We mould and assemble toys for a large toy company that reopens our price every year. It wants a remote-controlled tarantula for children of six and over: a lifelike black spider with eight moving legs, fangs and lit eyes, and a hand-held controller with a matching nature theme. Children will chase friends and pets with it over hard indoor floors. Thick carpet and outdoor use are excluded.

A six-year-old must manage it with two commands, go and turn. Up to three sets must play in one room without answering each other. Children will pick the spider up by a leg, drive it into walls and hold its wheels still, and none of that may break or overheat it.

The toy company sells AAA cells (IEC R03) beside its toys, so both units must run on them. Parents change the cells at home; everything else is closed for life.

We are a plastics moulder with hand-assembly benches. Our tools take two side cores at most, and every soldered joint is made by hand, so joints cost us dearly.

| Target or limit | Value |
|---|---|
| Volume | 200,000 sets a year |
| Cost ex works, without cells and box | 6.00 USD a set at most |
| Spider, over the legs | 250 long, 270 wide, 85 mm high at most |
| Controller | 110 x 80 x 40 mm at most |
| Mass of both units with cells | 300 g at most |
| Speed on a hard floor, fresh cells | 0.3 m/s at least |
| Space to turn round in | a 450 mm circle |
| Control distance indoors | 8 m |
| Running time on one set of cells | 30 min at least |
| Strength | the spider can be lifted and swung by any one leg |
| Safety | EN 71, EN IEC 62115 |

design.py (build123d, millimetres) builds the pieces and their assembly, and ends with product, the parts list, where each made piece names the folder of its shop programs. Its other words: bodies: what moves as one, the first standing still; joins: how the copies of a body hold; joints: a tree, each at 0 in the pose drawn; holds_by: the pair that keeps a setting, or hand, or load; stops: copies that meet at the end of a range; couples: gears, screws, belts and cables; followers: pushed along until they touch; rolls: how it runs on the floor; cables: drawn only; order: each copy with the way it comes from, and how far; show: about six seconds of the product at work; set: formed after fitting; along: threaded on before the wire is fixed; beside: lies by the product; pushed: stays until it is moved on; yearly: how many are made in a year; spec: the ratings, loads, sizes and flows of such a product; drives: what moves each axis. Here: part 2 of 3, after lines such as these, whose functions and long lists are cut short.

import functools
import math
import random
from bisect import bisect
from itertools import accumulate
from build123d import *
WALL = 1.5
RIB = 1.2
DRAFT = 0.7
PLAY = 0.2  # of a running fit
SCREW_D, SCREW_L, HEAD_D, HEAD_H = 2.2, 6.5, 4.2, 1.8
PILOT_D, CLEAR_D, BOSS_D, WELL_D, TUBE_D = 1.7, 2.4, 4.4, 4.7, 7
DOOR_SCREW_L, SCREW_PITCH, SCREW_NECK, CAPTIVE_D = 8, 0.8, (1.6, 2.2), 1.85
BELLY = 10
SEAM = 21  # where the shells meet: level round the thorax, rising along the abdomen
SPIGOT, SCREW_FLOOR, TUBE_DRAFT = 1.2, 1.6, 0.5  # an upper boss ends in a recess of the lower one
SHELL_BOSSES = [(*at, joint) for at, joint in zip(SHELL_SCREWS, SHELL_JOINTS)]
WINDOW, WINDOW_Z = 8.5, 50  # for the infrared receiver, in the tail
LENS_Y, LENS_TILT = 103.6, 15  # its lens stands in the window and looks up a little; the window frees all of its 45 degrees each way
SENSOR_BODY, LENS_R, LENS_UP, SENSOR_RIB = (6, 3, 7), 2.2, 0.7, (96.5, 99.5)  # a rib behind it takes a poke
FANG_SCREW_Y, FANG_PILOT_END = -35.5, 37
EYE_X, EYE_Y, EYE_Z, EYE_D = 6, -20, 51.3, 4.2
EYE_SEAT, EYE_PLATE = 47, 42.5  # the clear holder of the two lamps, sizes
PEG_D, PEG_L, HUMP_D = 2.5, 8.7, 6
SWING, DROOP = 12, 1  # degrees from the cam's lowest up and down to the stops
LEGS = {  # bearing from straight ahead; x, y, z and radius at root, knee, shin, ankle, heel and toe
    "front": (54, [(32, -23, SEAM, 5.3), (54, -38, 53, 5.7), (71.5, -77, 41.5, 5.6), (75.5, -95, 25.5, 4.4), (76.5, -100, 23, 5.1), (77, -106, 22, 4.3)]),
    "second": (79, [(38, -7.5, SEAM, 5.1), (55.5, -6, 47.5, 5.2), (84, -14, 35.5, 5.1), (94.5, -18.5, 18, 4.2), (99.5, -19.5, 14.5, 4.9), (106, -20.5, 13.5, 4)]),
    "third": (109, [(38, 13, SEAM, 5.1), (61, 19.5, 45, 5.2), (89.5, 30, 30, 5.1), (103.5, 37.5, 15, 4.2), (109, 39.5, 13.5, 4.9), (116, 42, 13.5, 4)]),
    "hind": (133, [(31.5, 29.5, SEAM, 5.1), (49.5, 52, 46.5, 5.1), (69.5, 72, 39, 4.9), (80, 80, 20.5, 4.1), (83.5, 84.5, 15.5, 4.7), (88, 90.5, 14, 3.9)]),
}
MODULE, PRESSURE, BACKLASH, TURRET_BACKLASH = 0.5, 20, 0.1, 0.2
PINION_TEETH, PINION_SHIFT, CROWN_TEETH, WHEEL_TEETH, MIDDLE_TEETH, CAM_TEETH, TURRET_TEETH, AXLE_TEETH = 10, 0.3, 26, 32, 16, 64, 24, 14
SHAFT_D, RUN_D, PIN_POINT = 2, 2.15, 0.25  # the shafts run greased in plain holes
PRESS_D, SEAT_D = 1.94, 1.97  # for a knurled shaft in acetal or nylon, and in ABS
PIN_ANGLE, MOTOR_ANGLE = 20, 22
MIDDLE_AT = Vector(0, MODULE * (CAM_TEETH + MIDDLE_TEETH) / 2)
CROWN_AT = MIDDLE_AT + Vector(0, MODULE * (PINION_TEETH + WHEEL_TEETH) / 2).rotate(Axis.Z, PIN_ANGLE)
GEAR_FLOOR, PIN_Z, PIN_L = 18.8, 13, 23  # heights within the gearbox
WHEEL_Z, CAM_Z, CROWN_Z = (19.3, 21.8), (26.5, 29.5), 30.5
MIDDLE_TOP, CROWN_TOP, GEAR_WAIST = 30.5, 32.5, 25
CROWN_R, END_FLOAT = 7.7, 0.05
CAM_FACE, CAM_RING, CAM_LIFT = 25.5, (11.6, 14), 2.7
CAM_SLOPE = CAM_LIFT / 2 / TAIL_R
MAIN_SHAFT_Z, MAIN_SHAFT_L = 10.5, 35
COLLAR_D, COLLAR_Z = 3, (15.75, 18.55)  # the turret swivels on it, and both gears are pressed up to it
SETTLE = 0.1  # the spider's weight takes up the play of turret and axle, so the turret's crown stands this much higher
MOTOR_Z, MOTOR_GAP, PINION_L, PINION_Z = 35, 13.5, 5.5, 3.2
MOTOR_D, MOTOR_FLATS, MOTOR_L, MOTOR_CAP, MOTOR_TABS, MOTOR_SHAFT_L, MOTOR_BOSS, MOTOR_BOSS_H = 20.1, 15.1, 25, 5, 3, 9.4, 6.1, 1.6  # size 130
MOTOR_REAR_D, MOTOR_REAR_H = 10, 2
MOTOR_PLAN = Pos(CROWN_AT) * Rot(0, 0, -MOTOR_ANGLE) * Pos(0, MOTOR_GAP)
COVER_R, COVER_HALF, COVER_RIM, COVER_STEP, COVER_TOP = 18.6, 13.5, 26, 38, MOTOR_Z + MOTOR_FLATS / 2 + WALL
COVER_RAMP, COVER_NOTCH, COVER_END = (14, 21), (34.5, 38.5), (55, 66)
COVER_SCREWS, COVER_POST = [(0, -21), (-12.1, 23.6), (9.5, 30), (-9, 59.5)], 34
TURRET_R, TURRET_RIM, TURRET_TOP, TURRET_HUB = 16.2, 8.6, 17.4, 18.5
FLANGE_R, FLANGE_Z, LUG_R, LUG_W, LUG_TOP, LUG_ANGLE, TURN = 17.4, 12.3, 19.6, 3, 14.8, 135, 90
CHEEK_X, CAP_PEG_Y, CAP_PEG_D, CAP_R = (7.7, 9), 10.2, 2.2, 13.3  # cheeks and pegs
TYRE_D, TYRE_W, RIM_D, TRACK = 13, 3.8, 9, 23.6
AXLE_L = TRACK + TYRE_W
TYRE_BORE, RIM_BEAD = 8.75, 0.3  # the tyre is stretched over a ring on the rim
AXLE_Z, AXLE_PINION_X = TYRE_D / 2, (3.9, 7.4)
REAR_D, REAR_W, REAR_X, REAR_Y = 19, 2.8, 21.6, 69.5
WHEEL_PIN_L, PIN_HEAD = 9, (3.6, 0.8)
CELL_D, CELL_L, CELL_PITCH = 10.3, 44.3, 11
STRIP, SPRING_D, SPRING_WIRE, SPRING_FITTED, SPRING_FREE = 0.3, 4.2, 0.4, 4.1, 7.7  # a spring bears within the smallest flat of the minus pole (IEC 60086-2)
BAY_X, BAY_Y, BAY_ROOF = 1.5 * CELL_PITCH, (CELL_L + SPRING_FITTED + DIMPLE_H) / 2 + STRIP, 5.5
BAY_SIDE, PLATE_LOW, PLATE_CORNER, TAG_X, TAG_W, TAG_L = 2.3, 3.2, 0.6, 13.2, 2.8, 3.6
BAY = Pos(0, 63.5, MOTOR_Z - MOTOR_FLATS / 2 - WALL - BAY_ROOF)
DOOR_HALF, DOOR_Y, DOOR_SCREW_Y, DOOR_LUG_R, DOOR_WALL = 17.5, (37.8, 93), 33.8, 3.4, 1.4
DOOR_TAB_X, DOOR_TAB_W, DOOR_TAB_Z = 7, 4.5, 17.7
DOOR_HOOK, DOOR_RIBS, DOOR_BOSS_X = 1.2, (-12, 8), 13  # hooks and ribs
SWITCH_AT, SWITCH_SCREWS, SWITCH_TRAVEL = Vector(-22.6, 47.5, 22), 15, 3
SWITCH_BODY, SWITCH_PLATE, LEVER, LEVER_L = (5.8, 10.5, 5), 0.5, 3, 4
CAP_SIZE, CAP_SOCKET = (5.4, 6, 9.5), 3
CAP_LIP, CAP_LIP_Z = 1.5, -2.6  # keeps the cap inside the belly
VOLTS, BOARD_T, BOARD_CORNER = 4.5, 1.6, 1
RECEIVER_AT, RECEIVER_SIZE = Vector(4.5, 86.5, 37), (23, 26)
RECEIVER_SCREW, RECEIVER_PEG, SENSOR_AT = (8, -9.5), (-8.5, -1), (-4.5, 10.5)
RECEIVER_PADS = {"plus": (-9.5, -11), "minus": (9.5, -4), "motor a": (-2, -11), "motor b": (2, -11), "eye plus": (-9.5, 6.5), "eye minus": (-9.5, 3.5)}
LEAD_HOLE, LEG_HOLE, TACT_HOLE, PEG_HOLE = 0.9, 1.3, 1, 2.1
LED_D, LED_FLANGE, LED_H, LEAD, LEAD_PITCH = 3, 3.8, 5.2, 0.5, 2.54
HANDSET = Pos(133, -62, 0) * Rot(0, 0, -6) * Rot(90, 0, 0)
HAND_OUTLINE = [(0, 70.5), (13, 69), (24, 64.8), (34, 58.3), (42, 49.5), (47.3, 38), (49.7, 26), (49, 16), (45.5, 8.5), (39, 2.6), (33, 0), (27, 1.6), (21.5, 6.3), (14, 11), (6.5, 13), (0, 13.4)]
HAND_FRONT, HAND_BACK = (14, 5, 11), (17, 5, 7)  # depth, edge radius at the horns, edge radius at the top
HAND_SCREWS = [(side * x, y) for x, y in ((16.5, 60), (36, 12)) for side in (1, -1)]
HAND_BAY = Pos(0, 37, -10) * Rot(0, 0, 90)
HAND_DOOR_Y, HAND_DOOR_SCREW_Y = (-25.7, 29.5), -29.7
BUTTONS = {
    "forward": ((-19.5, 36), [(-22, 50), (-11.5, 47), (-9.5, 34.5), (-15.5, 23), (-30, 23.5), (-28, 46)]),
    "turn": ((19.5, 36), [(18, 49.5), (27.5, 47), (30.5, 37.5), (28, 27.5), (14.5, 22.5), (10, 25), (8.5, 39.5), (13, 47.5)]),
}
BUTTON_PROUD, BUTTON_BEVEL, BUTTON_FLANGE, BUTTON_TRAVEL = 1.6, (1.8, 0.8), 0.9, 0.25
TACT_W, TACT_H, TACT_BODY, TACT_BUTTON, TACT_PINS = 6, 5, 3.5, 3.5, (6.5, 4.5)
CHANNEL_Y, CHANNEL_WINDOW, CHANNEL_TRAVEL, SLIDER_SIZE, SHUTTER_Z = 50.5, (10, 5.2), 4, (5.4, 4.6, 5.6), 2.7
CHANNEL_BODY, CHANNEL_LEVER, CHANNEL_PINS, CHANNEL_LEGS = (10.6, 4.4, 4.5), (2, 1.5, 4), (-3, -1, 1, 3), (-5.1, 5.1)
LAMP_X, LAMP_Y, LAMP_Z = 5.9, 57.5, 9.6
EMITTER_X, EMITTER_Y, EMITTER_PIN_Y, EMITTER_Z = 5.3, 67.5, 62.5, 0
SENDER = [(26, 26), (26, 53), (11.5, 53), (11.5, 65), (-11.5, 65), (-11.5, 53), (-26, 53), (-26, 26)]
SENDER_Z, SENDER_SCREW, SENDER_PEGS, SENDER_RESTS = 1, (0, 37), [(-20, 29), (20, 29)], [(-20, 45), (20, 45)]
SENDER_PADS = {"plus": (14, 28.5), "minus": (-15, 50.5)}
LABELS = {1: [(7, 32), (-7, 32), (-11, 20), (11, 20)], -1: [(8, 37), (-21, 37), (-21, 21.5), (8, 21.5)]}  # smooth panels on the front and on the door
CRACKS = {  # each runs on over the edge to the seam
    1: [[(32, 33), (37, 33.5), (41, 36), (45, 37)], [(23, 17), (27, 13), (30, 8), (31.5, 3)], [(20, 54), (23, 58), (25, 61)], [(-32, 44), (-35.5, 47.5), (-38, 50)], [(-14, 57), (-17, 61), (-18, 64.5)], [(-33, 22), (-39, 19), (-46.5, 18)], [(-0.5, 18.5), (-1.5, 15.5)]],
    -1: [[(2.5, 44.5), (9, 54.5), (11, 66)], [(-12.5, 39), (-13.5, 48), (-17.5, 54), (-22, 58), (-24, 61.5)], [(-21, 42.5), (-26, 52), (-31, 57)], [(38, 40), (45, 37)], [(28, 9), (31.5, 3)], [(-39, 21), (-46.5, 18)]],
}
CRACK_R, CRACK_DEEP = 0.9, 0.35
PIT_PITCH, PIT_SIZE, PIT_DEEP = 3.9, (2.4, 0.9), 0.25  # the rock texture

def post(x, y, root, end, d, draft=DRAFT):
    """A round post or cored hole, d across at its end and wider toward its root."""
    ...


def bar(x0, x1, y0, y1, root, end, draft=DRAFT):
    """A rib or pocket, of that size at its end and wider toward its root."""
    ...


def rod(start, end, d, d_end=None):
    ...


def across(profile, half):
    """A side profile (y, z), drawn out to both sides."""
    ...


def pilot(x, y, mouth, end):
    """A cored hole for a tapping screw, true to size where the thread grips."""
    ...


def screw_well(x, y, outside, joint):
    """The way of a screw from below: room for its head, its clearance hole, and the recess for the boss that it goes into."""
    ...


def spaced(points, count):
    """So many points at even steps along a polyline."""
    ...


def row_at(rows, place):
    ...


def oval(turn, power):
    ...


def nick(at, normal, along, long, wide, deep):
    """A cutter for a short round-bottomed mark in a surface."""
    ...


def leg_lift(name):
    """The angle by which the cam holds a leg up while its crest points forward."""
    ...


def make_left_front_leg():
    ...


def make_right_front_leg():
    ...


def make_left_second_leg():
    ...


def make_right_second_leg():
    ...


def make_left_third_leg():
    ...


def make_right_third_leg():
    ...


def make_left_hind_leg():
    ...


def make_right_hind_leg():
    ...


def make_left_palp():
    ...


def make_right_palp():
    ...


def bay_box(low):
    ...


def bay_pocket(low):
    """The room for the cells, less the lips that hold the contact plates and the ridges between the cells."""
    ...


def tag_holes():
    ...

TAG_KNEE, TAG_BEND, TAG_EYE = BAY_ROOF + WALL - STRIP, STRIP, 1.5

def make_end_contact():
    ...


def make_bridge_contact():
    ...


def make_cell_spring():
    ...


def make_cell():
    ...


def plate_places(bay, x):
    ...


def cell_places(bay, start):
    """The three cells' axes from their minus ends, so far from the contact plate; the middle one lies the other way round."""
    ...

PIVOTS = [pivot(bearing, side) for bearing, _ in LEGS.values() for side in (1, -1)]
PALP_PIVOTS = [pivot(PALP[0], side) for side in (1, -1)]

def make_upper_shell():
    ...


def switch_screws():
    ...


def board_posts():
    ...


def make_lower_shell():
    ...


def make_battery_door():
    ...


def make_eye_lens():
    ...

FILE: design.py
def cover_form(inset):
    """The gearbox cover's outside, or what lies so far inside it."""
    half, low = COVER_HALF - inset, COVER_RIM - inset
    past = 4 * bool(inset)
    with BuildPart() as form:
        with BuildSketch(Plane.XY.offset(low)):
            Circle(COVER_R - inset)
            Polygon((half, 0), (half, COVER_END[0] + past), (-half, COVER_END[1] + past), (-half, 0), align=None)
            with Locations(*COVER_SCREWS[:2]):
                Circle(TUBE_D / 2 + 0.8 - inset)
            if not inset:
                Rectangle(TUBE_D + 1.6, -COVER_SCREWS[0][1], align=(Align.CENTER, Align.MAX))
        extrude(amount=COVER_TOP - low + 1, taper=DRAFT)
        with BuildSketch(Plane.YZ) as side:
            step, top, shift = COVER_STEP - inset, COVER_TOP - inset, 0.37 * inset
            Polygon((-30, 0), (80, 0), (80, top), (COVER_RAMP[1] + shift, top), (COVER_RAMP[0] + shift, step), (-30, step), align=None)
            fillet(side.vertices().filter_by(lambda v: 0 < v.X < 40), 3)
        extrude(amount=30, both=True, mode=Mode.INTERSECT)
    return form.part


def cover_notch(out=30):
    return across([(COVER_NOTCH[0], 20), (100, 20), (100, COVER_NOTCH[1]), (COVER_NOTCH[0] + 1, COVER_NOTCH[1])], out)


def cover_motor_room(out=40):
    return MOTOR_PLAN * bar(-MOTOR_D / 2 - 0.3, MOTOR_D / 2 + 0.3, -0.3, out, 30, COVER_TOP - WALL, 1)


def cover_wells():
    return [f for x, y in COVER_SCREWS for f in (post(x, y, COVER_TOP + 1, COVER_POST + WALL, WELL_D), post(x, y, COVER_POST + 2, COVER_POST - 0.2, CLEAR_D, 0.01))]


@functools.cache
def make_gearbox_cover():
    with BuildPart() as cover:
        add(cover_form(0))
        with BuildPart(mode=Mode.SUBTRACT):
            add(cover_form(WALL))
            add([post(x, y, COVER_TOP, COVER_POST, TUBE_D) for x, y in COVER_SCREWS[:3]], mode=Mode.SUBTRACT)
            add([post(0, 0, COVER_TOP, CAM_Z[1] + END_FLOAT, BOSS_D + 0.6), post(MIDDLE_AT.X, MIDDLE_AT.Y, COVER_TOP, MIDDLE_TOP + PLAY, BOSS_D), post(CROWN_AT.X, CROWN_AT.Y, COVER_TOP, CROWN_TOP + PLAY, BOSS_D)], mode=Mode.SUBTRACT)
        add([cover_notch(), cover_motor_room()], mode=Mode.SUBTRACT)
        add([post(x, y, COVER_TOP - 0.5, COVER_POST, TUBE_D) for x, y in COVER_SCREWS[3:]])
        add([post(at.X, at.Y, COVER_RIM, COVER_STEP + 2, SHAFT_D - 0.05) for at in (MIDDLE_AT, CROWN_AT)], mode=Mode.SUBTRACT)
        add([post(0, 0, COVER_RIM, COVER_STEP + 0.1, RUN_D), *cover_wells()], mode=Mode.SUBTRACT)
    return cover.part


# Gears

def involute(angle):
    return math.tan(angle) - angle


def tooth_half(teeth, shift, radius):
    """Half the angle that a spur tooth takes up at a radius, without backlash."""
    pressure, base = math.radians(PRESSURE), MODULE * teeth / 2 * math.cos(math.radians(PRESSURE))
    return (math.pi / 2 + 2 * shift * math.tan(pressure)) / teeth + involute(pressure) - involute(math.acos(min(base / radius, 1)))


def spur(teeth, low, high, shift=0):
    """An involute spur gear with a tooth along +x."""
    pitch = MODULE * teeth / 2
    root, tip = pitch + MODULE * (shift - 1.25), pitch + MODULE * (shift + (0.9 if shift > 0 else 1))
    start = max(root, pitch * math.cos(math.radians(PRESSURE)))
    radii, edges = [start + (tip - start) * f for f in (0, 0.25, 0.6, 1)], []
    at = lambda r, k, way: Vector(r, 0, low).rotate(Axis.Z, 360 * k / teeth + way * math.degrees(tooth_half(teeth, shift, r) - BACKLASH / 4 / pitch))
    for k in range(teeth):
        edges += [Edge.make_spline([at(r, k, way) for r in radii]) for way in (-1, 1)]
        edges += [Edge.make_line(at(tip, k, -1), at(tip, k, 1)), Edge.make_line(at(root, k, 1), at(root, k + 1, -1))]
        edges += [Edge.make_line(at(root, k, way), at(start, k, way)) for way in (-1, 1) if start > root]
    return Solid.extrude(Face(Wire.combine(edges, 1e-6)[0]), (0, 0, high - low))


def crown_teeth(teeth, pinion, shift, axis, way, backlash=BACKLASH):
    """Face teeth for a pinion whose axis lies at that height; they point up (1) or down (-1), and one lies along +x."""
    pitch, small = MODULE * teeth / 2, MODULE * pinion / 2
    root, sections = small + MODULE * (shift + 1.3) + 0.1, []
    for r in (pitch * 0.98, pitch * 1.07, pitch * 1.16):
        rolling = r * pinion / teeth
        slope = math.tan(math.acos(small * math.cos(math.radians(PRESSURE)) / rolling))
        half = math.pi * r / teeth - rolling * tooth_half(pinion, shift, rolling) - backlash / 2
        tip = max(small + MODULE * (shift - 0.85), rolling - (half - 0.12) / slope)
        foot = min(half + (root - rolling) * slope, math.pi * r / teeth - 0.06)
        sections.append(Wire.make_polygon([(r, y, axis - way * z) for y, z in ((-foot, root), (foot, root), (half + (tip - rolling) * slope, tip), (-half - (tip - rolling) * slope, tip))]))
    tooth = Solid.make_loft(sections, ruled=True)
    return [Rot(0, 0, 360 * k / teeth) * tooth for k in range(teeth)]


def crown_floor(pinion, shift):
    return MODULE * (pinion / 2 + shift + 1.3)


def bore(low, high, d, waist=None):
    """A shaft's bore with a lead-in at both ends; a long one is drafted both ways from the waist where its core pins meet."""
    lead = 0.25
    a, b = (d / 2 + (abs(z - waist) * math.tan(math.radians(DRAFT)) if waist else 0) for z in (low, high))
    profile = [(0, low), (a + lead, low), (a, low + lead), *([(d / 2, waist)] if waist else []), (b, high - lead), (b + lead, high), (0, high)]
    return Solid.revolve(Face(Wire.make_polygon([(r, 0, z) for r, z in profile])), 360, Axis.Z)


def make_motor_pinion():
    with BuildPart() as gear:
        add(spur(PINION_TEETH, 0, PINION_L, PINION_SHIFT))
        add(bore(0, PINION_L, PRESS_D), mode=Mode.SUBTRACT)
    return gear.part


def make_crown_gear():
    low, hub = GEAR_FLOOR + END_FLOAT, WHEEL_Z[1] + 1
    with BuildPart() as gear:
        add(spur(PINION_TEETH, low, hub, PINION_SHIFT))
        add(post(0, 0, CROWN_Z, hub, 6.4))
        with BuildSketch(Plane.XY.offset(CROWN_Z)):
            Circle(CROWN_R)
        extrude(amount=MOTOR_Z - crown_floor(PINION_TEETH, PINION_SHIFT) - CROWN_Z)
        add(post(0, 0, CROWN_Z + 0.5, CROWN_TOP, BOSS_D))
        add(crown_teeth(CROWN_TEETH, PINION_TEETH, PINION_SHIFT, MOTOR_Z, 1))
        add(bore(low, CROWN_TOP, RUN_D, GEAR_WAIST), mode=Mode.SUBTRACT)
    return gear.part


def make_middle_gear():
    with BuildPart() as gear:
        add(spur(WHEEL_TEETH, *WHEEL_Z, -PINION_SHIFT))
        add(spur(MIDDLE_TEETH, WHEEL_Z[1], CAM_Z[1], PINION_SHIFT))
        add(post(0, 0, CAM_Z[1], MIDDLE_TOP, BOSS_D))
        add(bore(WHEEL_Z[0], MIDDLE_TOP, RUN_D, GEAR_WAIST), mode=Mode.SUBTRACT)
    return gear.part


def make_cam_gear():
    inner, outer = CAM_RING
    low = CAM_FACE - CAM_LIFT - 1
    with BuildPart() as gear:
        add(post(0, 0, CAM_Z[0], low, 2 * outer))
        split(bisect_by=Plane((0, 0, CAM_FACE - CAM_LIFT / 2), z_dir=(0, -CAM_SLOPE, 1)))  # the cam, its crest toward -y
        add(spur(CAM_TEETH, *CAM_Z, -PINION_SHIFT))
        add(post(0, 0, low, CAM_Z[1] - WALL, 2 * inner), mode=Mode.SUBTRACT)
        add(post(0, 0, CAM_Z[1] - 1, COLLAR_Z[1], 5))
        add(bore(COLLAR_Z[1], CAM_Z[1], PRESS_D), mode=Mode.SUBTRACT)
    return gear.part


def make_turret_crown():
    floor, top = AXLE_Z + SETTLE + crown_floor(AXLE_TEETH, 0), COLLAR_Z[0]
    with BuildPart() as gear:
        with BuildSketch(Plane.XY.offset(floor)):
            Circle(MODULE * TURRET_TEETH / 2 * 1.2)
        extrude(amount=WALL)
        add(post(0, 0, floor + 1, top, 5))
        add(crown_teeth(TURRET_TEETH, AXLE_TEETH, 0, AXLE_Z + SETTLE, -1, TURRET_BACKLASH))
        add(bore(floor, top, PRESS_D), mode=Mode.SUBTRACT)
    return gear.part


def make_axle_pinion():
    with BuildPart() as gear:
        add(spur(AXLE_TEETH, *AXLE_PINION_X))
        add(bore(*AXLE_PINION_X, PRESS_D), mode=Mode.SUBTRACT)
    return gear.part


def wire_pin(length):
    with BuildPart() as pin:
        Cylinder(SHAFT_D / 2, length, align=(Align.CENTER, Align.CENTER, Align.MIN))
        chamfer(pin.edges().filter_by(GeomType.CIRCLE), PIN_POINT)
    return pin.part


def make_gear_pin():
    return wire_pin(PIN_L)


def make_main_shaft():
    with BuildPart() as shaft:
        add(wire_pin(MAIN_SHAFT_L))
        with Locations((0, 0, sum(COLLAR_Z) / 2 - MAIN_SHAFT_Z)):
            Cylinder(COLLAR_D / 2, COLLAR_Z[1] - COLLAR_Z[0])
    return shaft.part


def headed_pin(length):
    """A pin of that length under its head."""
    with BuildPart() as pin:
        add(wire_pin(length + 0.5))
        with Locations((0, 0, length)):
            Cylinder(PIN_HEAD[0] / 2, PIN_HEAD[1], align=(Align.CENTER, Align.CENTER, Align.MIN))
        fillet(pin.edges().group_by(Axis.Z)[-1], 0.3)
    return pin.part


def make_axle():
    return headed_pin(AXLE_L - PIN_HEAD[1])


def make_wheel_pin():
    return headed_pin(WHEEL_PIN_L)


# Turret and wheels

def make_turret():
    roof = TURRET_TOP - WALL
    with BuildPart() as turret:
        add([post(0, 0, FLANGE_Z + 0.5, end, 2 * TURRET_R - 0.15, 1) for end in (TURRET_TOP, TURRET_RIM)])
        with BuildSketch(Plane.XY.offset(FLANGE_Z)):
            Circle(FLANGE_R)
        extrude(amount=RIB)
        add(Rot(0, 0, LUG_ANGLE) * bar(TURRET_R - 0.6, LUG_R, -LUG_W / 2, LUG_W / 2, FLANGE_Z, LUG_TOP, 0.01))
        add(post(0, 0, TURRET_RIM - 1, roof, 2 * (TURRET_R - RIB), 1), mode=Mode.SUBTRACT)  # a thin skirt, which the tyres clear with all their play
        add(post(0, 0, roof + 1, TURRET_HUB, COLLAR_D + 2 * WALL))
        add([bar(way * (CHEEK_X[0] + 0.1), way * (CHEEK_X[1] - 0.1), -9, 9, roof + 0.5, AXLE_Z, 0.5) for way in (1, -1)])  # cheeks that carry the axle
        add([post(0, y, roof + 0.5, AXLE_Z, BOSS_D) for y in (CAP_PEG_Y, -CAP_PEG_Y)])
        add([post(0, y, *hole) for y in (CAP_PEG_Y, -CAP_PEG_Y) for hole in ((AXLE_Z - 1, AXLE_Z + 4.3, CAP_PEG_D, 0.01), (AXLE_Z + 4, roof, 1.7))], mode=Mode.SUBTRACT)
        add([rod((-10, 0, AXLE_Z), (10, 0, AXLE_Z), RUN_D), bore(roof, TURRET_HUB, COLLAR_D + RUN_D - SHAFT_D)], mode=Mode.SUBTRACT)
    return turret.part


def make_axle_cap():
    low = AXLE_Z - RIB
    with BuildPart() as cap:
        with BuildSketch(Plane.XY.offset(low)):
            Circle(CAP_R)
            Rectangle(2 * CHEEK_X[1], 2 * CAP_R, mode=Mode.INTERSECT)
        extrude(amount=RIB)
        with BuildSketch(Plane.YZ):  # the trough for the axle
            with Locations((0, AXLE_Z)):
                Circle(RUN_D / 2 + RIB + 0.1)
                Rectangle(10, 5, align=(Align.CENTER, Align.MIN), mode=Mode.SUBTRACT)
        extrude(amount=CHEEK_X[1], both=True)
        for turn in (0, 180):  # stiffening ribs and pegs
            add([Rot(0, 0, turn) * bar(*rib, low + 0.2, low - 0.8, 0.01) for rib in ((-2.8, 2.8, 6, 7), (-2.8, -1.8, 6, 10.5), (1.8, 2.8, 6, 10.5))])
            add(Rot(0, 0, turn) * post(0, CAP_PEG_Y, AXLE_Z - 0.5, AXLE_Z + 4, CAP_PEG_D - 0.06, 0.01))
        chamfer(cap.edges().group_by(Axis.Z)[-1], 0.3)
        add([rod((-10, 0, AXLE_Z), (10, 0, AXLE_Z), RUN_D), bar(AXLE_PINION_X[0] - 0.8, AXLE_PINION_X[1] + 0.3, -4.5, 4.5, 0, AXLE_Z + 1, 0.01)], mode=Mode.SUBTRACT)
    return cap.part


def bead(d):
    """The section of the ring that keeps a tyre on, upward along a seat of that diameter."""
    return [(d / 2, -0.8), (d / 2 + RIM_BEAD, -0.4), (d / 2 + RIM_BEAD, 0.4), (d / 2, 0.8)]


def turret_wheel(boss, hole):
    """Its tyre's middle lies at z = 0, its hub toward the turret; its boss ends at that height."""
    half, hub = TYRE_W / 2, TRACK / 2 - CHEEK_X[1] - PLAY / 2
    with BuildPart() as wheel:
        with BuildSketch(Plane.XZ):
            Polygon((0, -hub), (RIM_D / 2 - 0.3, -hub), (RIM_D / 2, -half), *bead(RIM_D), (RIM_D / 2, half - 0.3), (RIM_D / 2 - 0.3, half), (3.4, half), (3.3, -1), (2.2, -1), (2.1, boss), (0, boss), align=None)
        revolve(axis=Axis.Z)
        add(bore(-hub, boss, hole), mode=Mode.SUBTRACT)
    return wheel.part


def make_drive_wheel():
    return turret_wheel(TYRE_W / 2, PRESS_D)


def make_idle_wheel():
    """It runs free under the axle's head"""
    return turret_wheel(TYRE_W / 2 - PIN_HEAD[1] - PLAY / 2, RUN_D)


def make_tyre():
    half = TYRE_W / 2
    with BuildPart() as tyre:
        with BuildSketch(Plane.XZ) as section:
            Polygon((TYRE_BORE / 2, half), *bead(TYRE_BORE)[::-1], (TYRE_BORE / 2, -half), (TYRE_D / 2, -half), (TYRE_D / 2, half), align=None)
            fillet(section.vertices().group_by(Axis.X)[-1], 1.4)
        revolve(axis=Axis.Z)
    return tyre.part


def make_rear_wheel():
    with BuildPart() as wheel:
        with BuildSketch(Plane.XZ) as section:
            Polygon((0, -REAR_W / 2), (3, -REAR_W / 2), (REAR_D / 2, -0.9), (REAR_D / 2, 0.9), (3, REAR_W / 2), (0, REAR_W / 2), align=None)
            fillet(section.vertices().group_by(Axis.X)[-1], 0.8)
        revolve(axis=Axis.Z)
        add(bore(-REAR_W / 2, REAR_W / 2, RUN_D), mode=Mode.SUBTRACT)
    return wheel.part


def socket(wide, long, mouth, end):
    """A socket for a switch's lever, with two crush ribs that take up the tolerances."""
    room = bar(-wide / 2 - 0.05, wide / 2 + 0.05, -long / 2 - 0.05, long / 2 + 0.05, mouth, end, 0.01)
    return room.cut(*(rod((0, way * (long / 2 + 0.4), -20), (0, way * (long / 2 + 0.4), 20), 1) for way in (1, -1)))


def make_switch_cap():
    wide, long, high = CAP_SIZE
    with BuildPart() as cap:
        for reach in (-CAP_LIP_Z, -high - CAP_LIP_Z):
            with BuildSketch(Plane.XY.offset(CAP_LIP_Z)):
                Rectangle(wide, long)
            extrude(amount=reach, taper=DRAFT)
        fillet(cap.edges().group_by(Axis.Z)[0], 0.6)
        with Locations((-wide / 2, 0, CAP_LIP_Z)):
            Box(2 * CAP_LIP, long - 2, RIB)
        add(socket(LEVER, LEVER, 1, -CAP_SOCKET), mode=Mode.SUBTRACT)
        add(post(0, 0, -2, WALL - high, 1.8), mode=Mode.SUBTRACT)
    return cap.part


# Handset

@functools.cache
def hand_rim(count):
    """Points round the handset's seam, each with the way inward."""
    ring = [*HAND_OUTLINE, *((-x, y) for x, y in HAND_OUTLINE[-2:0:-1])]
    line = Edge.make_spline([Vector(p) for p in ring], periodic=True)
    return [(line @ (k / count), (line % (k / count)).rotate(Axis.Z, -90)) for k in range(count)]


def hand_profile(side, y, inset, count):
    """The handset's rounded edge, from the seam to its flat face: how far in, and how high."""
    deep, small, large = HAND_FRONT if side > 0 else HAND_BACK
    t = min(max((y - 8) / 36, 0), 1)
    radius = small + (large - small) * t * t * (3 - 2 * t)
    bow = spaced([(0.94 * (1 - c) + 0.06 * s, s) for c, s in (oval(math.pi * k / 200, 2.8) for k in range(100))] + [(1, 1)], count)
    return [(inset + (radius - inset) * d, side * ((deep - inset + bool(inset)) * z - bool(inset))) for d, z in bow]


@functools.cache
def hand_form(side, inset=0):
    """The front (1) or back (-1) half of the handset, or what lies so far inside it."""
    rails = [[p + way * d + Vector(0, 0, z) for d, z in hand_profile(side, p.Y, inset, 11)] for p, way in hand_rim(72)]
    return Solid.make_loft([Wire([Edge.make_spline(list(level), periodic=True, parameters=list(range(73)))]) for level in zip(*rails)])


def nearest_rim(x, y):
    return min(hand_rim(360), key=lambda e: (e[0].X - x) ** 2 + (e[0].Y - y) ** 2)


def hand_spot(x, y, side, inset=0):
    """The point of the handset's front (1) or back (-1) over x, y, and how far inside the outline it lies."""
    p, way = nearest_rim(x, y)
    inside = (Vector(x, y) - p).dot(way)
    return Vector(x, y, row_at(hand_profile(side, p.Y, inset, 60), inside)[1]), inside


def outline_face(points, grow, radius):
    """A polygon with round corners, so much larger all round."""
    with BuildSketch() as plan:
        Polygon(*points, align=None)
        offset(amount=grow, kind=Kind.INTERSECTION)
        fillet(plan.vertices(), radius + grow)
    face = plan.sketch.face()
    return face if face.normal_at().Z > 0 else -face


def crack_line(points, side):
    """The way of a crack's cutter: it dips into the face, and runs over the edge past the seam."""
    lift, (p, way) = CRACK_DEEP - CRACK_R, nearest_rim(*points[-1])
    spots = [hand_spot(*at, side, lift) for at in spaced(points, 2 * len(points))]
    edge = [p + way * d + Vector(0, 0, z) for d, z in hand_profile(side, p.Y, lift, 9)[::-1] if d < spots[-1][1] - 1]
    return [spots[0][0] + Vector(0, 0, side * 2 * CRACK_DEEP), *(at for at, _ in spots[1:]), *edge]


def cracks(side):
    paths = [Edge.make_spline(crack_line(points, side)) for points in CRACKS[side]]
    return [Solid.sweep(Wire.make_circle(CRACK_R, Plane(path @ 0, z_dir=path % 0)), Wire([path])) for path in paths]


@functools.cache
def pits(side):
    """The pits of the handset's front or back, each with its middle point; they keep off the cracks, panels and openings."""
    panels = [*(points for _, points in BUTTONS.values()), [(8, 47), (8, 59), (-8, 59), (-8, 47)]] if side > 0 else []
    smooth = [outline_face(points, 1.8, 1) for points in (LABELS[side], *panels)]
    wells = [] if side > 0 else [*HAND_SCREWS, (-HAND_DOOR_SCREW_Y, HAND_BAY.position.Y)]
    dice, marks = random.Random(side), []
    taken = [Vector(p) for points in CRACKS[side] for p in spaced([tuple(p) for p in crack_line(points, side)], 30)]
    for row in range(21):
        for column in range(-13, 14):
            x, y = (column + row % 2 / 2 + dice.uniform(-0.22, 0.22)) * PIT_PITCH, 2 + (row + dice.uniform(-0.25, 0.25)) * PIT_PITCH * 0.85
            at, inside = hand_spot(x, y, side)
            if inside < 2 or any(f.is_inside((x, y, 0)) for f in smooth) or any(math.dist((x, y), p) < 5.2 for p in wells) or any((at - p).length < 2.8 for p in taken):
                continue
            wide, high = (hand_spot(x + a, y + b, side)[0] - hand_spot(x - a, y - b, side)[0] for a, b in ((0.3, 0), (0, 0.3)))
            marks.append((at, nick(at, wide.cross(high).normalized() * side, Vector(x, y - 30).normalized().rotate(Axis.Z, dice.uniform(-25, 25)), *PIT_SIZE, PIT_DEEP)))
            taken.append(at)
    return marks


def door_margin(at):
    """How far a point of the handset's back lies inside the door's outline."""
    x, y, _ = Plane(HAND_BAY).to_local_coords(at)
    return min(DOOR_HALF - abs(x), y - HAND_DOOR_Y[0], HAND_DOOR_Y[1] - y)


def emitter_holes(out=76):
    return [rod((x, EMITTER_Y + 0.5, EMITTER_Z), (x, out, EMITTER_Z), LED_D + 0.15) for x in (EMITTER_X, -EMITTER_X)]


@functools.cache
def make_handset_front():
    face = HAND_FRONT[0]
    with BuildPart() as shell:
        add(hand_form(1))
        add([*cracks(1), *(pit for _, pit in pits(1))], mode=Mode.SUBTRACT)
        extrude(Pos(0, 0, face - 0.25) * outline_face(LABELS[1], 0.01, 0.5), 1, mode=Mode.SUBTRACT)
        add(hand_form(1, WALL), mode=Mode.SUBTRACT)
        with BuildPart():  # ribs that tie the upper bosses to the wall
            add([bar(x - 0.5, x + 0.5, y, y + 10, face, 1, 0.5) for x, y in HAND_SCREWS[:2]])
            add(hand_form(1, WALL / 2), mode=Mode.INTERSECT)
        add([post(x, y, face - 1, -SPIGOT, BOSS_D - 0.1, 1) for x, y in HAND_SCREWS])
        add([pilot(x, y, -SPIGOT, hand_spot(x, y, 1)[0].Z - WALL) for x, y in HAND_SCREWS], mode=Mode.SUBTRACT)
        for _, points in BUTTONS.values():
            extrude(Pos(0, 0, face - 4) * outline_face(points, PLAY, 1.2), 5, mode=Mode.SUBTRACT)
        add([post(x, LAMP_Y, face + 1, face - 4, LED_D + 0.15) for x in (LAMP_X, -LAMP_X)], mode=Mode.SUBTRACT)
        add(bar(-CHANNEL_WINDOW[0] / 2, CHANNEL_WINDOW[0] / 2, CHANNEL_Y - CHANNEL_WINDOW[1] / 2, CHANNEL_Y + CHANNEL_WINDOW[1] / 2, face + 1, face - 2), mode=Mode.SUBTRACT)
        add(emitter_holes(), mode=Mode.SUBTRACT)
    return shell.part


HAND_SKIN = -HAND_BACK[0] - HAND_BAY.position.Z  # the back face, in the bay's frame


def hand_door_plan(gap):
    with BuildSketch(Plane.XY.offset(HAND_SKIN - 1)) as plan:
        with Locations((0, sum(HAND_DOOR_Y) / 2)):
            RectangleRounded(2 * (DOOR_HALF + gap), HAND_DOOR_Y[1] - HAND_DOOR_Y[0] + 2 * gap, 1 + gap)
        with Locations((0, HAND_DOOR_SCREW_Y + DOOR_LUG_R)):
            SlotCenterToCenter(2 * DOOR_LUG_R, 2 * (DOOR_LUG_R + gap), rotation=90)
    return plan.sketch.face()


def back_openings():
    """All that the handset's back is open for from outside."""
    seat = Solid.extrude(hand_door_plan(PLAY), (0, 0, 1 + WALL + 0.05))
    lug = [post(0, HAND_DOOR_SCREW_Y, HAND_SKIN - 1, HAND_SKIN + 3, 2 * (DOOR_LUG_R + PLAY) + 0.1, 3), pilot(0, HAND_DOOR_SCREW_Y, HAND_SKIN + 3, HAND_SKIN + 10)]
    return [*(HAND_BAY * f for f in (seat, *lug, bay_pocket(8))), *(f for x, y in HAND_SCREWS for f in screw_well(x, y, -HAND_BACK[0] - 1, -SPIGOT)[:2])]


@functools.cache
def make_handset_back():
    floor, roof = WALL / 2 - HAND_BACK[0], HAND_BAY.position.Z + BAY_ROOF + WALL
    with BuildPart() as shell:
        add(hand_form(-1))
        add([*cracks(-1), *(pit for at, pit in pits(-1) if door_margin(at) < -1.8)], mode=Mode.SUBTRACT)
        add(hand_form(-1, WALL), mode=Mode.SUBTRACT)
        with BuildPart():
            add(HAND_BAY * bay_box(-HAND_SKIN - 1))
            add([HAND_BAY * post(0, HAND_DOOR_SCREW_Y, HAND_SKIN + 1, HAND_SKIN + top, d) for top, d in ((9, BOSS_D), (3 + WALL, 2 * DOOR_LUG_R + 3))])
            add([post(x, y, floor - 1, -0.05, TUBE_D) for x, y in HAND_SCREWS])
            add([bar(x - 2.6, x + 2.6, y - 5, y - 2, floor - 1, roof - 0.1) for x, y in HAND_SCREWS[:2]])  # webs to the bay
            add(hand_form(-1, WALL / 2), mode=Mode.INTERSECT)
        add([post(*SENDER_SCREW, roof - 0.5, SENDER_Z, BOSS_D), *(post(x, y, roof - 0.5, SENDER_Z, 2.8) for x, y in (*SENDER_PEGS, *SENDER_RESTS))])
        add([post(x, y, SENDER_Z - 0.5, SENDER_Z + 2.2, 1.9) for x, y in SENDER_PEGS])
        add(pilot(*SENDER_SCREW, SENDER_Z, roof - WALL - 0.1), mode=Mode.SUBTRACT)
        add([screw_well(x, y, floor, -SPIGOT)[2] for x, y in HAND_SCREWS], mode=Mode.SUBTRACT)
        for opening in (*back_openings(), *emitter_holes(), *(HAND_BAY * hole for hole in tag_holes())):
            add(opening, mode=Mode.SUBTRACT)
    return shell.part


def make_handset_door():
    inner, end = HAND_SKIN + WALL + 0.05, HAND_DOOR_Y[1]
    with BuildPart() as door:
        extrude(Pos(0, 0, 1) * hand_door_plan(0), WALL)
        add([HAND_BAY.inverse() * mark for mark in (*cracks(-1), *(pit for at, pit in pits(-1) if door_margin(at) > 1.6))], mode=Mode.SUBTRACT)
        extrude(HAND_BAY.inverse() * Pos(0, 0, 0.15 - HAND_BACK[0]) * outline_face(LABELS[-1], 0.01, 0.5), -1, mode=Mode.SUBTRACT)
        add(post(0, HAND_DOOR_SCREW_Y, HAND_SKIN + 0.5, HAND_SKIN + 3, 2 * DOOR_LUG_R - 0.2))
        for x in (DOOR_TAB_X, -DOOR_TAB_X):
            add(Pos(x, 0, 0) * across([(end - 1.4, inner - 1), (end, inner - 1), (end, inner + 0.15), (end + DOOR_HOOK, inner + 0.15), (end + DOOR_HOOK, inner + 0.15 + RIB), (end - 1.3, inner + 0.15 + RIB)], DOOR_TAB_W / 2))
        add([post(0, HAND_DOOR_SCREW_Y, HAND_SKIN - 1, HAND_SKIN + HEAD_H, WELL_D), post(0, HAND_DOOR_SCREW_Y, HAND_SKIN, HAND_SKIN + 4, CAPTIVE_D, 0.01)], mode=Mode.SUBTRACT)
    return door.part


BUTTON_BRIM = HAND_FRONT[0] - WALL - 2 * PLAY


def make_button(name):
    (x, y), points = BUTTONS[name]
    top, low, stem = HAND_FRONT[0] + BUTTON_PROUD, BUTTON_BRIM - 1.1, SENDER_Z + BOARD_T + TACT_H
    with BuildPart() as button:
        wide, high = BUTTON_BEVEL
        loft([Pos(0, 0, z) * outline_face(points, -inset, radius + inset) for z, inset, radius in ((BUTTON_BRIM, 0.01, 1.2), (top - high, 0.06, 1.15), (top, wide, 0.6))], ruled=True)
        extrude(Pos(0, 0, low) * outline_face(points, BUTTON_FLANGE, 1.2), BUTTON_BRIM - low)
        extrude(Pos(0, 0, low) * outline_face(points, -1.3, 1.9), top - WALL - low, taper=1, mode=Mode.SUBTRACT)
        add([post(x, y, top - 1, stem, 3.2), *(post(x, y + way * 6, top - 1, stem + 1.5, 3.2) for way in (1, -1)), bar(x - 0.5, x + 0.5, y - 6, y + 6, top - 1, stem + 2.5)])
        add([post(x, y + way * 6, stem - 1, top - WALL, 1.1, 0.01) for way in (1, 0, -1)], mode=Mode.SUBTRACT)
    return button.part


def make_forward_button():
    return make_button("forward")


def make_turn_button():
    return make_button("turn")

def make_channel_slider():
    wide, long, high = SLIDER_SIZE
    with BuildPart() as slider:
        with BuildSketch(Plane.XY.offset(SHUTTER_Z)):  # the shutter behind the window
            RectangleRounded(CHANNEL_WINDOW[0] + CHANNEL_TRAVEL + 0.6, CHANNEL_WINDOW[1] + 1, 0.5)
        extrude(amount=1)
        add([bar(-wide / 2 + 0.1, wide / 2 - 0.1, -long / 2 + 0.1, long / 2 - 0.1, SHUTTER_Z + 0.5, end) for end in (0, high)])
        add([rod((x, -long, high + 0.1), (x, long, high + 0.1), 0.8) for x in (-1.4, 0, 1.4)], mode=Mode.SUBTRACT)  # grip
        add(socket(*CHANNEL_LEVER[:2], -1, 2.5), mode=Mode.SUBTRACT)
        add(post(0, 0, 2, high - WALL, 1.2), mode=Mode.SUBTRACT)
    return slider.part


# Boards

def lead_holes(x, y):
    return [(x + way * LEAD_PITCH / 2, y) for way in (-1, 1)]


def tact_holes(x, y):
    return [(x + a * TACT_PINS[0] / 2, y + b * TACT_PINS[1] / 2) for a in (-1, 1) for b in (-1, 1)]


def board_blank(outline, holes):
    with BuildPart() as board:
        with BuildSketch() as plan:
            Polygon(*outline, align=None)
            fillet(plan.vertices(), BOARD_CORNER)
            for d, places in holes:
                with Locations(*places):
                    Circle(d / 2, mode=Mode.SUBTRACT)
        extrude(amount=BOARD_T)
    return board.part


RECEIVER = [(a * RECEIVER_SIZE[0] / 2, b * RECEIVER_SIZE[1] / 2) for a, b in ((1, -1), (1, 1), (-1, 1), (-1, -1))]
SENSOR_PINS = [(SENSOR_AT[0] + k * LEAD_PITCH, SENSOR_AT[1]) for k in (1, 0, -1)]  # output, ground, supply: from left to right, facing its lens


def make_receiver_board():
    return board_blank(RECEIVER, [(CLEAR_D, [RECEIVER_SCREW]), (PEG_HOLE, [RECEIVER_PEG]), (LEAD_HOLE, [*SENSOR_PINS, *RECEIVER_PADS.values()])])


def make_handset_board():
    leads = [p for x, y in ((LAMP_X, LAMP_Y), (EMITTER_X, EMITTER_PIN_Y)) for way in (1, -1) for p in lead_holes(way * x, y)]
    return board_blank(SENDER, [(CLEAR_D, [SENDER_SCREW]), (PEG_HOLE, SENDER_PEGS), (LEAD_HOLE, [*leads, *SENDER_PADS.values(), *((x, CHANNEL_Y) for x in CHANNEL_PINS)]),
                                (LEG_HOLE, [(x, CHANNEL_Y) for x in CHANNEL_LEGS]), (TACT_HOLE, [p for at, _ in BUTTONS.values() for p in tact_holes(*at)])])


# Bought parts

STANDING, HANGING = (Align.CENTER, Align.CENTER, Align.MIN), (Align.CENTER, Align.CENTER, Align.MAX)


def make_screw():
    with BuildPart() as screw:
        with BuildSketch(Plane.XZ):
            Polygon((0, -SCREW_L), (0.2, -SCREW_L), (SCREW_D / 2, 1.76 - SCREW_L), (SCREW_D / 2, 0), (HEAD_D / 2, 0), (HEAD_D / 2, 1.05), (1.4, HEAD_H), (0, HEAD_H), align=None)
        revolve(axis=Axis.Z)
        with Locations((0, 0, HEAD_H)):  # cross recess
            Box(2.2, 0.5, 1, align=HANGING, mode=Mode.SUBTRACT)
            Box(0.5, 2.2, 1, align=HANGING, mode=Mode.SUBTRACT)
    return screw.part


def make_door_screw():
    neck_d, neck_l = SCREW_NECK
    with BuildPart() as screw:
        add(make_screw())
        split(bisect_by=Plane.XY)
        with BuildSketch(Plane.XZ):
            Polygon((0, 0), (0, -DOOR_SCREW_L), (neck_d / 2, -DOOR_SCREW_L), (SCREW_D / 2, 0.6 - DOOR_SCREW_L), (SCREW_D / 2, -neck_l), (neck_d / 2, -neck_l), (neck_d / 2, 0), align=None)
        revolve(axis=Axis.Z)
    return screw.part


def make_motor():
    with BuildPart() as motor:
        for less, top, length in ((0, 0, MOTOR_L - MOTOR_CAP), (1, MOTOR_CAP - MOTOR_L, MOTOR_CAP)):  # can, end cap
            with BuildSketch(Plane.XY.offset(top)):
                Circle((MOTOR_D - less) / 2)
                Rectangle(MOTOR_D + 1, MOTOR_FLATS - less, mode=Mode.INTERSECT)
            extrude(amount=-length)
        fillet(motor.faces().sort_by(Axis.Z)[-1].edges(), 0.9)
        Cylinder(MOTOR_BOSS / 2, MOTOR_BOSS_H, align=STANDING)
        Cylinder(SHAFT_D / 2 + 0.02, 2 * MOTOR_BOSS_H + 2, mode=Mode.SUBTRACT)
        with Locations((0, 0, -MOTOR_L)):
            Cylinder(MOTOR_REAR_D / 2, MOTOR_REAR_H, align=HANGING)
            with GridLocations(0.66 * MOTOR_D, 1, 2, 1):
                Box(0.4, 2, MOTOR_TABS, align=HANGING)  # terminals
    return motor.part


def make_motor_shaft():
    with BuildPart() as shaft:
        with Locations((0, 0, -2.5)):
            Cylinder(SHAFT_D / 2, MOTOR_SHAFT_L + 2.5, align=STANDING)
        chamfer(shaft.edges().group_by(Axis.Z)[-1], 0.2)
    return shaft.part


def make_motor_capacitor():
    """A ceramic disc whose leads lie on the motor's terminals."""
    tab = 0.33 * MOTOR_D
    with BuildPart() as disc:
        with Locations((0, 5.5, -MOTOR_L - MOTOR_REAR_H - 0.9)):
            Cylinder(2.3, 1.6)
        fillet(disc.edges().filter_by(GeomType.CIRCLE), 0.6)
        for way in (1, -1):
            add(Solid.extrude(Face(Wire.make_polygon([(way * x, y, -MOTOR_L - 2.6) for x, y in ((1, 4.5), (tab - 0.2, 1), (tab + 0.2, 1), (tab + 0.2, 1.3), (1.2, 4.9))])), (0, 0, 0.4)))
    return disc.part


def make_power_switch():
    with BuildPart() as switch:
        with BuildSketch():
            SlotOverall(SWITCH_SCREWS + 4.6, SWITCH_BODY[0], rotation=90)
            with GridLocations(1, SWITCH_SCREWS, 1, 2):
                Circle(CLEAR_D / 2, mode=Mode.SUBTRACT)
        extrude(amount=SWITCH_PLATE)
        Box(*SWITCH_BODY, align=STANDING)
        Box(LEVER + 0.1, LEVER + SWITCH_TRAVEL + 0.1, 2.1, mode=Mode.SUBTRACT)
        with Locations((0, 0, SWITCH_BODY[2])), GridLocations(1, 3, 1, 3):
            Box(1.5, 0.4, 2.8, align=STANDING)  # solder lugs
    return switch.part


def make_power_lever():
    with BuildPart() as lever:
        with Locations((0, -SWITCH_TRAVEL / 2, 1)):
            Box(LEVER, LEVER, LEVER_L + 1, align=HANGING)
    return lever.part


def make_lamp(leads=SENDER_Z + BOARD_T - LAMP_Z - 2.6, bent=0):
    """A 3 mm LED, its flange on z = 0; its leads end at that height, where they may be bent aside."""
    with BuildPart() as lamp:
        Cylinder(LED_FLANGE / 2, 1, align=STANDING)
        Cylinder(LED_D / 2, LED_H, align=STANDING)
        fillet(lamp.edges().group_by(Axis.Z)[-1], LED_D / 2 - 0.05)
        with GridLocations(LEAD_PITCH, 1, 2, 1):
            Box(LEAD, LEAD, -leads, align=HANGING)
            if bent:
                with Locations((0, LEAD / 2, leads)):
                    Box(LEAD, bent, LEAD, align=(Align.CENTER, Align.MAX, Align.MIN))
    return lamp.part


def make_eye_lamp():
    return make_lamp(-3)


def make_emitter():
    return make_lamp(EMITTER_PIN_Y - EMITTER_Y - LEAD / 2, SENDER_Z + BOARD_T + 1)


def make_infrared_sensor():
    """It stands over its middle hole in the board; its leads are cranked back, which brings its lens into the window."""
    lens = Pos(0, LENS_Y - RECEIVER_AT.Y - SENSOR_AT[1], WINDOW_Z - RECEIVER_AT.Z) * Rot(LENS_TILT, 0, 0)
    _, deep, high = SENSOR_BODY
    root, knee = ((lens * Pos(0, 1 - deep, z - LENS_UP - high / 2)).position for z in (0.5, -1.5))
    line = [(0, -1), (0, BOARD_T + 2.4), (knee.Y, knee.Z), (root.Y, root.Z)]
    with BuildPart() as sensor:
        with Locations(lens):
            Sphere(LENS_R)
            with Locations((0, -deep / 2, -LENS_UP)):
                Box(*SENSOR_BODY)
        with BuildSketch(*(Plane.YZ.offset(k * LEAD_PITCH) for k in (-1, 0, 1))):
            Polygon(*((y + 0.2, z - 0.2) for y, z in line), *((y - 0.2, z + 0.2) for y, z in line[::-1]), align=None)
        extrude(amount=LEAD / 2, both=True)
    return sensor.part


def make_tactile_switch():
    with BuildPart() as switch:
        Box(TACT_W, TACT_W, TACT_BODY, align=STANDING)
        with Locations((0, 0, TACT_BODY)):
            Cylinder(TACT_BUTTON / 2 + 0.1, 2.6, mode=Mode.SUBTRACT)
            with GridLocations(4.5, 4.5, 2, 2):
                Cylinder(0.4, 0.2, align=STANDING)
        with Locations((0, 0, 1.3)), GridLocations(*TACT_PINS, 2, 2):
            Box(0.3, 0.7, 4.8, align=HANGING)
            Box(0.7, 0.7, 0.3, align=HANGING)
    return switch.part


def make_tactile_plunger():
    with BuildPart() as plunger:
        with Locations((0, 0, TACT_H)):
            Cylinder(TACT_BUTTON / 2, TACT_H - TACT_BODY + 0.8, align=HANGING)
        chamfer(plunger.edges().group_by(Axis.Z)[-1], 0.15)
    return plunger.part


def make_channel_switch():
    with BuildPart() as switch:
        Box(*CHANNEL_BODY, align=STANDING)
        with Locations((0, 0, CHANNEL_BODY[2])):
            Box(CHANNEL_LEVER[0] + CHANNEL_TRAVEL + 0.2, CHANNEL_LEVER[1] + 0.2, 2, mode=Mode.SUBTRACT)
        with Locations(*((x, 0) for x in CHANNEL_PINS)):
            Box(0.6, 0.4, 3.2, align=HANGING)
        with Locations(*((x, 0) for x in CHANNEL_LEGS)):
            Box(0.3, 1.1, 3, align=HANGING)
    return switch.part


def make_channel_lever():
    with BuildPart() as lever:
        with Locations((-CHANNEL_TRAVEL / 2, 0, CHANNEL_BODY[2] - 0.95)):
            Box(*CHANNEL_LEVER[:2], CHANNEL_LEVER[2] + 0.95, align=STANDING)
    return lever.part


# Where the pieces lie

def mesh_turn(bearing, turn, teeth, mate):
    """How a gear is turned to mesh with one that is turned so, and from which it lies at that bearing."""
    return bearing + 180 - (0.5 - (bearing - turn) * teeth / 360) * 360 / mate


MIDDLE_TURN = mesh_turn(90, 0, CAM_TEETH, MIDDLE_TEETH)
CROWN_TURN = mesh_turn(90 + PIN_ANGLE, MIDDLE_TURN, WHEEL_TEETH, PINION_TEETH)
PINION_TURN = 270 + (0.5 + (90 - MOTOR_ANGLE - CROWN_TURN) * CROWN_TEETH / 360) * 360 / PINION_TEETH
MOTOR = MOTOR_PLAN * Pos(0, 0, MOTOR_Z) * Rot(90, 0, 0)
AXLE = Pos(0, 0, AXLE_Z) * Rot(0, 90, 0)
FRONT_WHEELS = [Pos(way * TRACK / 2, 0, AXLE_Z) * Rot(0, way * 90, 0) for way in (1, -1)]
REAR_WHEELS = [Pos(way * REAR_X, REAR_Y, REAR_D / 2) * Rot(0, way * 90, 0) for way in (1, -1)]
BAYS = [BAY, HANDSET * HAND_BAY]
SENDER_TOP = HANDSET * Pos(0, 0, SENDER_Z + BOARD_T)
FLIP = Rot(180, 0, 0)
SCREWS = [
    *(Pos(x, y, joint - SCREW_FLOOR) * FLIP for x, y, joint in SHELL_BOSSES), Pos(0, FANG_SCREW_Y, SEAM - SCREW_FLOOR) * FLIP,  # shells
    *(Pos(x, y, COVER_POST + WALL) for x, y in COVER_SCREWS),  # gearbox cover
    Pos(*board_posts()[0], RECEIVER_AT.Z + BOARD_T),  # board
    *(HANDSET * Pos(x, y, -SPIGOT - SCREW_FLOOR) * FLIP for x, y in HAND_SCREWS), SENDER_TOP * Pos(*SENDER_SCREW),  # handset
    *(Pos(x, y, SWITCH_AT.Z + SWITCH_PLATE) for x, y in switch_screws())]  # power switch
DOOR_SCREWS = [Pos(0, DOOR_SCREW_Y, BELLY + HEAD_H) * FLIP, BAYS[1] * Pos(0, HAND_DOOR_SCREW_Y, HAND_SKIN + HEAD_H) * FLIP]

if __name__ == "__main__":
    screw, cell, spring, end_contact, bridge_contact = make_screw(), make_cell(), make_cell_spring(), make_end_contact(), make_bridge_contact()
    gear_pin, door_screw, tyre, rear_wheel, wheel_pin = make_gear_pin(), make_door_screw(), make_tyre(), make_rear_wheel(), make_wheel_pin()
    eye_lamp, lamp, emitter, tactile, plunger = make_eye_lamp(), make_lamp(), make_emitter(), make_tactile_switch(), make_tactile_plunger()
    assembly = Compound(children=[
        Location() * make_lower_shell(),  # Lower shell-1
        Location() * make_upper_shell(),  # Upper shell-1
        PIVOTS[0] * make_left_front_leg(),  # Left front leg-1
        PIVOTS[1] * make_right_front_leg(),  # Right front leg-1
        PIVOTS[2] * make_left_second_leg(),  # Left second leg-1
        PIVOTS[3] * make_right_second_leg(),  # Right second leg-1
        PIVOTS[4] * make_left_third_leg(),  # Left third leg-1
        PIVOTS[5] * make_right_third_leg(),  # Right third leg-1
        PIVOTS[6] * make_left_hind_leg(),  # Left hind leg-1
        PIVOTS[7] * make_right_hind_leg(),  # Right hind leg-1
        PALP_PIVOTS[0] * make_left_palp(),  # Left palp-1
        PALP_PIVOTS[1] * make_right_palp(),  # Right palp-1
        Pos(0, EYE_Y) * make_eye_lens(),  # Eye lens-1
        *[Pos(x, EYE_Y, EYE_PLATE - 1) * eye_lamp for x in (EYE_X, -EYE_X)],  # Eye lamp
        Location() * make_gearbox_cover(),  # Gearbox cover-1
        MOTOR * make_motor(),  # Motor-1
        MOTOR * make_motor_shaft(),  # Motor shaft-1
        MOTOR * make_motor_capacitor(),  # Motor capacitor-1
        MOTOR * Pos(0, 0, PINION_Z) * Rot(0, 0, PINION_TURN) * make_motor_pinion(),  # Motor pinion-1
        Pos(CROWN_AT) * Rot(0, 0, CROWN_TURN) * make_crown_gear(),  # Crown gear-1
        Pos(MIDDLE_AT) * Rot(0, 0, MIDDLE_TURN) * make_middle_gear(),  # Middle gear-1
        *[Pos(at.X, at.Y, PIN_Z) * gear_pin for at in (MIDDLE_AT, CROWN_AT)],  # Gear pin
        Location() * make_cam_gear(),  # Cam gear-1
        Pos(0, 0, MAIN_SHAFT_Z) * make_main_shaft(),  # Main shaft-1
        Location() * make_turret_crown(),  # Turret crown-1
        Location() * make_turret(),  # Turret-1
        Location() * make_axle_cap(),  # Axle cap-1
        FRONT_WHEELS[1] * Pos(0, 0, TYRE_W / 2 - AXLE_L) * make_axle(),  # Axle-1
        AXLE * Rot(0, 0, 180 / AXLE_TEETH) * make_axle_pinion(),  # Axle pinion-1
        FRONT_WHEELS[0] * make_drive_wheel(),  # Drive wheel-1
        FRONT_WHEELS[1] * make_idle_wheel(),  # Idle wheel-1
        *[place * tyre for place in FRONT_WHEELS],  # Tyre
        Location() * make_battery_door(),  # Battery door-1
        *[place * rear_wheel for place in REAR_WHEELS],  # Rear wheel
        *[place * Pos(0, 0, REAR_W / 2 + PLAY / 2 - WHEEL_PIN_L) * wheel_pin for place in REAR_WHEELS],  # Wheel pin
        Pos(SWITCH_AT) * make_power_switch(),  # Power switch-1
        Pos(SWITCH_AT) * make_power_lever(),  # Power lever-1
        Pos(SWITCH_AT + Vector(0, -SWITCH_TRAVEL / 2, CAP_SOCKET - LEVER_L)) * make_switch_cap(),  # Switch cap-1
        Pos(RECEIVER_AT) * make_receiver_board(),  # Receiver board-1
        Pos(RECEIVER_AT + Vector(SENSOR_AT)) * make_infrared_sensor(),  # Infrared sensor-1
        HANDSET * make_handset_back(),  # Handset back-1
        HANDSET * make_handset_front(),  # Handset front-1
        BAYS[1] * make_handset_door(),  # Handset door-1
        HANDSET * make_forward_button(),  # Forward button-1
        HANDSET * make_turn_button(),  # Turn button-1
        HANDSET * Pos(0, 0, SENDER_Z) * make_handset_board(),  # Handset board-1
        *[SENDER_TOP * Pos(at) * tactile for at, _ in BUTTONS.values()],  # Tactile switch
        *[SENDER_TOP * Pos(at) * plunger for at, _ in BUTTONS.values()],  # Tactile plunger
        SENDER_TOP * Pos(0, CHANNEL_Y) * make_channel_switch(),  # Channel switch-1
        SENDER_TOP * Pos(0, CHANNEL_Y) * make_channel_lever(),  # Channel lever-1
        SENDER_TOP * Pos(-CHANNEL_TRAVEL / 2, CHANNEL_Y, CHANNEL_BODY[2] + CHANNEL_LEVER[2] - 2.5) * make_channel_slider(),  # Channel slider-1
        HANDSET * Pos(-LAMP_X, LAMP_Y, LAMP_Z) * lamp,  # Red lamp-1
        HANDSET * Pos(LAMP_X, LAMP_Y, LAMP_Z) * lamp,  # Green lamp-1
        *[HANDSET * Pos(x, EMITTER_Y, EMITTER_Z) * Rot(-90, 0, 0) * emitter for x in (EMITTER_X, -EMITTER_X)],  # Emitter
        *[place * end_contact for bay in BAYS for place in plate_places(bay, CELL_PITCH)],  # End contact
        *[place * bridge_contact for bay in BAYS for place in plate_places(bay, -CELL_PITCH / 2)],  # Bridge contact
        *[place * spring for bay in BAYS for place in cell_places(bay, 0)],  # Cell spring
        *[place * cell for bay in BAYS for place in cell_places(bay, SPRING_FITTED)],  # Cell
        *[place * screw for place in SCREWS],  # Screw
        *[place * door_screw for place in DOOR_SCREWS],  # Door screw
    ])


def made(name, material="ABS", finish="black plastic"):
    return {name: {"folder": name.lower().replace(" ", "_"), "material": material, "finish": finish}}


def copies(name, *numbers):
    return [f"{name}-{k}" for k in numbers or (1,)]


def spot(place, *point):
    return list((place * Pos(*point)).position)


def way(place, *direction):
    return list((place * Pos(*direction)).position - place.position)


def put(names, source, travel=40):
    return {"put": names, "from": source, "travel": travel}


def bay_steps(k):
    """A bay's springs go on their plates, and the plates into their slots."""
    bay, sprung = BAYS[k], (f"Bridge contact-{2 * k + 2}", f"Bridge contact-{2 * k + 1}", f"End contact-{2 * k + 2}")
    steps = []
    for n, plate in enumerate(sprung):
        name = f"{plate} with its spring"
        steps += [{"group": name, "steps": [{"put": [plate]}, put([f"Cell spring-{3 * k + n + 1}"], way(bay, 0, 1 if n == 1 else -1, 0), 10)]}, put([f"@{name}"], way(bay, 0, 0, -1))]
    return [*steps, put([f"End contact-{2 * k + 1}"], way(bay, 0, 0, -1))]


def door_step(name, bay, hinge, drop=0):
    """A door's tabs are hooked in, and it is swung shut."""
    return {"put": [name], "turn": {"at": spot(bay, *hinge), "axis": way(bay, 1, 0, 0), "angle": 6}, "path": [way(bay, 0, -DOOR_HOOK - 0.1, -drop), way(bay, 0, 0, -35)]}


def leg_step(name, place, lift):
    """A leg's tail is slid under the cam with its toe held high, and its pegs drop into their seats; its weight then keeps it there."""
    return {"put": [name], "turn": {"at": spot(place, 0, 0, 0), "axis": way(place, 0, -1, 0), "angle": SWING + 1.5 - lift}, "path": [[0, 0, PEG_D / 2 + 0.1], way(place, 12, 0, 0), [0, 0, 50]]}


def lead(colour, *points):
    return {"d": 1, "finish": f"{colour} plastic", "through": [["body", at, heading] for at, heading in points]}


UP, DOWN = [0, 0, 1], [0, 0, -1]
FACE, BACK = way(HANDSET, 0, 0, 1), way(HANDSET, 0, 0, -1)
LEG_NAMES = [f"{side} {name} leg" for name in LEGS for side in ("left", "right")]
LEG_COPIES = [f"{name.capitalize()}-1" for name in LEG_NAMES]
LEG_LIFTS = [round(leg_lift(name), 2) for name in LEGS for side in (1, -1)]
MOTOR_UNIT, POWER_UNIT = "small brushed DC motor 130, 3 to 4.5 V, 13000 rpm, knurled shaft", "panel slide switch SPDT, 1 A, 10.5 x 5.8, lever 3 x 3, 3 mm travel, holes 15 apart"
TACTILE_UNIT, CHANNEL_UNIT = "tactile switch 6 x 6 x 5, through-hole, 1.6 N", "slide switch SP3T, 3 positions, 10.6 x 4.4, 2 mm travel, lever 4"
MOTOR_RATED, MOTOR_STALL, MOTOR_RPM, MESH = 0.0007, 0.0037, 11000, 0.88  # N m, N m, under load, efficiency of one mesh


def pad(name):
    return list(RECEIVER_AT + Vector(*RECEIVER_PADS[name], BOARD_T))


def tag(bay, end):
    return spot(bay, end * TAG_X, end * (BAY_Y + TAG_L - TAG_EYE / 2), BAY_ROOF + WALL + STRIP)


product = {
    "name": "Infrared remote-controlled tarantula with handset",
    "yearly": 200000,
    "pieces": {
        **{k: v for name in ("Lower shell", "Upper shell", *(n.capitalize() for n in LEG_NAMES), "Left palp", "Right palp", "Gearbox cover", "Turret", "Axle cap", "Battery door",
                             "Handset back", "Handset front", "Handset door", "Channel slider") for k, v in made(name).items()},
        **{k: v for name in ("Switch cap", "Forward button", "Turn button") for k, v in made(name, "ABS", "#d9283a plastic").items()},
        **{k: v for name in ("Crown gear", "Cam gear", "Axle pinion", "Rear wheel") for k, v in made(name, "acetal (POM)").items()},
        **{k: v for name in ("Motor pinion", "Middle gear", "Turret crown") for k, v in made(name, "PA6").items()},
        **{k: v for name in ("Gear pin", "Main shaft", "Axle", "Wheel pin") for k, v in made(name, "cold-heading steel C10C", "nickel").items()},
        **{k: v | {"set": True} for name in ("End contact", "Bridge contact") for k, v in made(name, "steel DC01", "nickel").items()},
        **made("Cell spring", "spring steel", "nickel"),
        **{k: v for name in ("Drive wheel", "Idle wheel") for k, v in made(name, "acetal (POM)", "#d9283a plastic").items()},
        **made("Tyre", "TPE", "dark grey rubber"),
        **made("Eye lens", "PS", "clear"),
        **made("Receiver board", "FR4", "green plastic"),
        **made("Handset board", "FR4", "#a8551e plastic"),
        "Motor": {"bought": MOTOR_UNIT, "material": "steel", "finish": "zinc steel", "grams": 16.6},
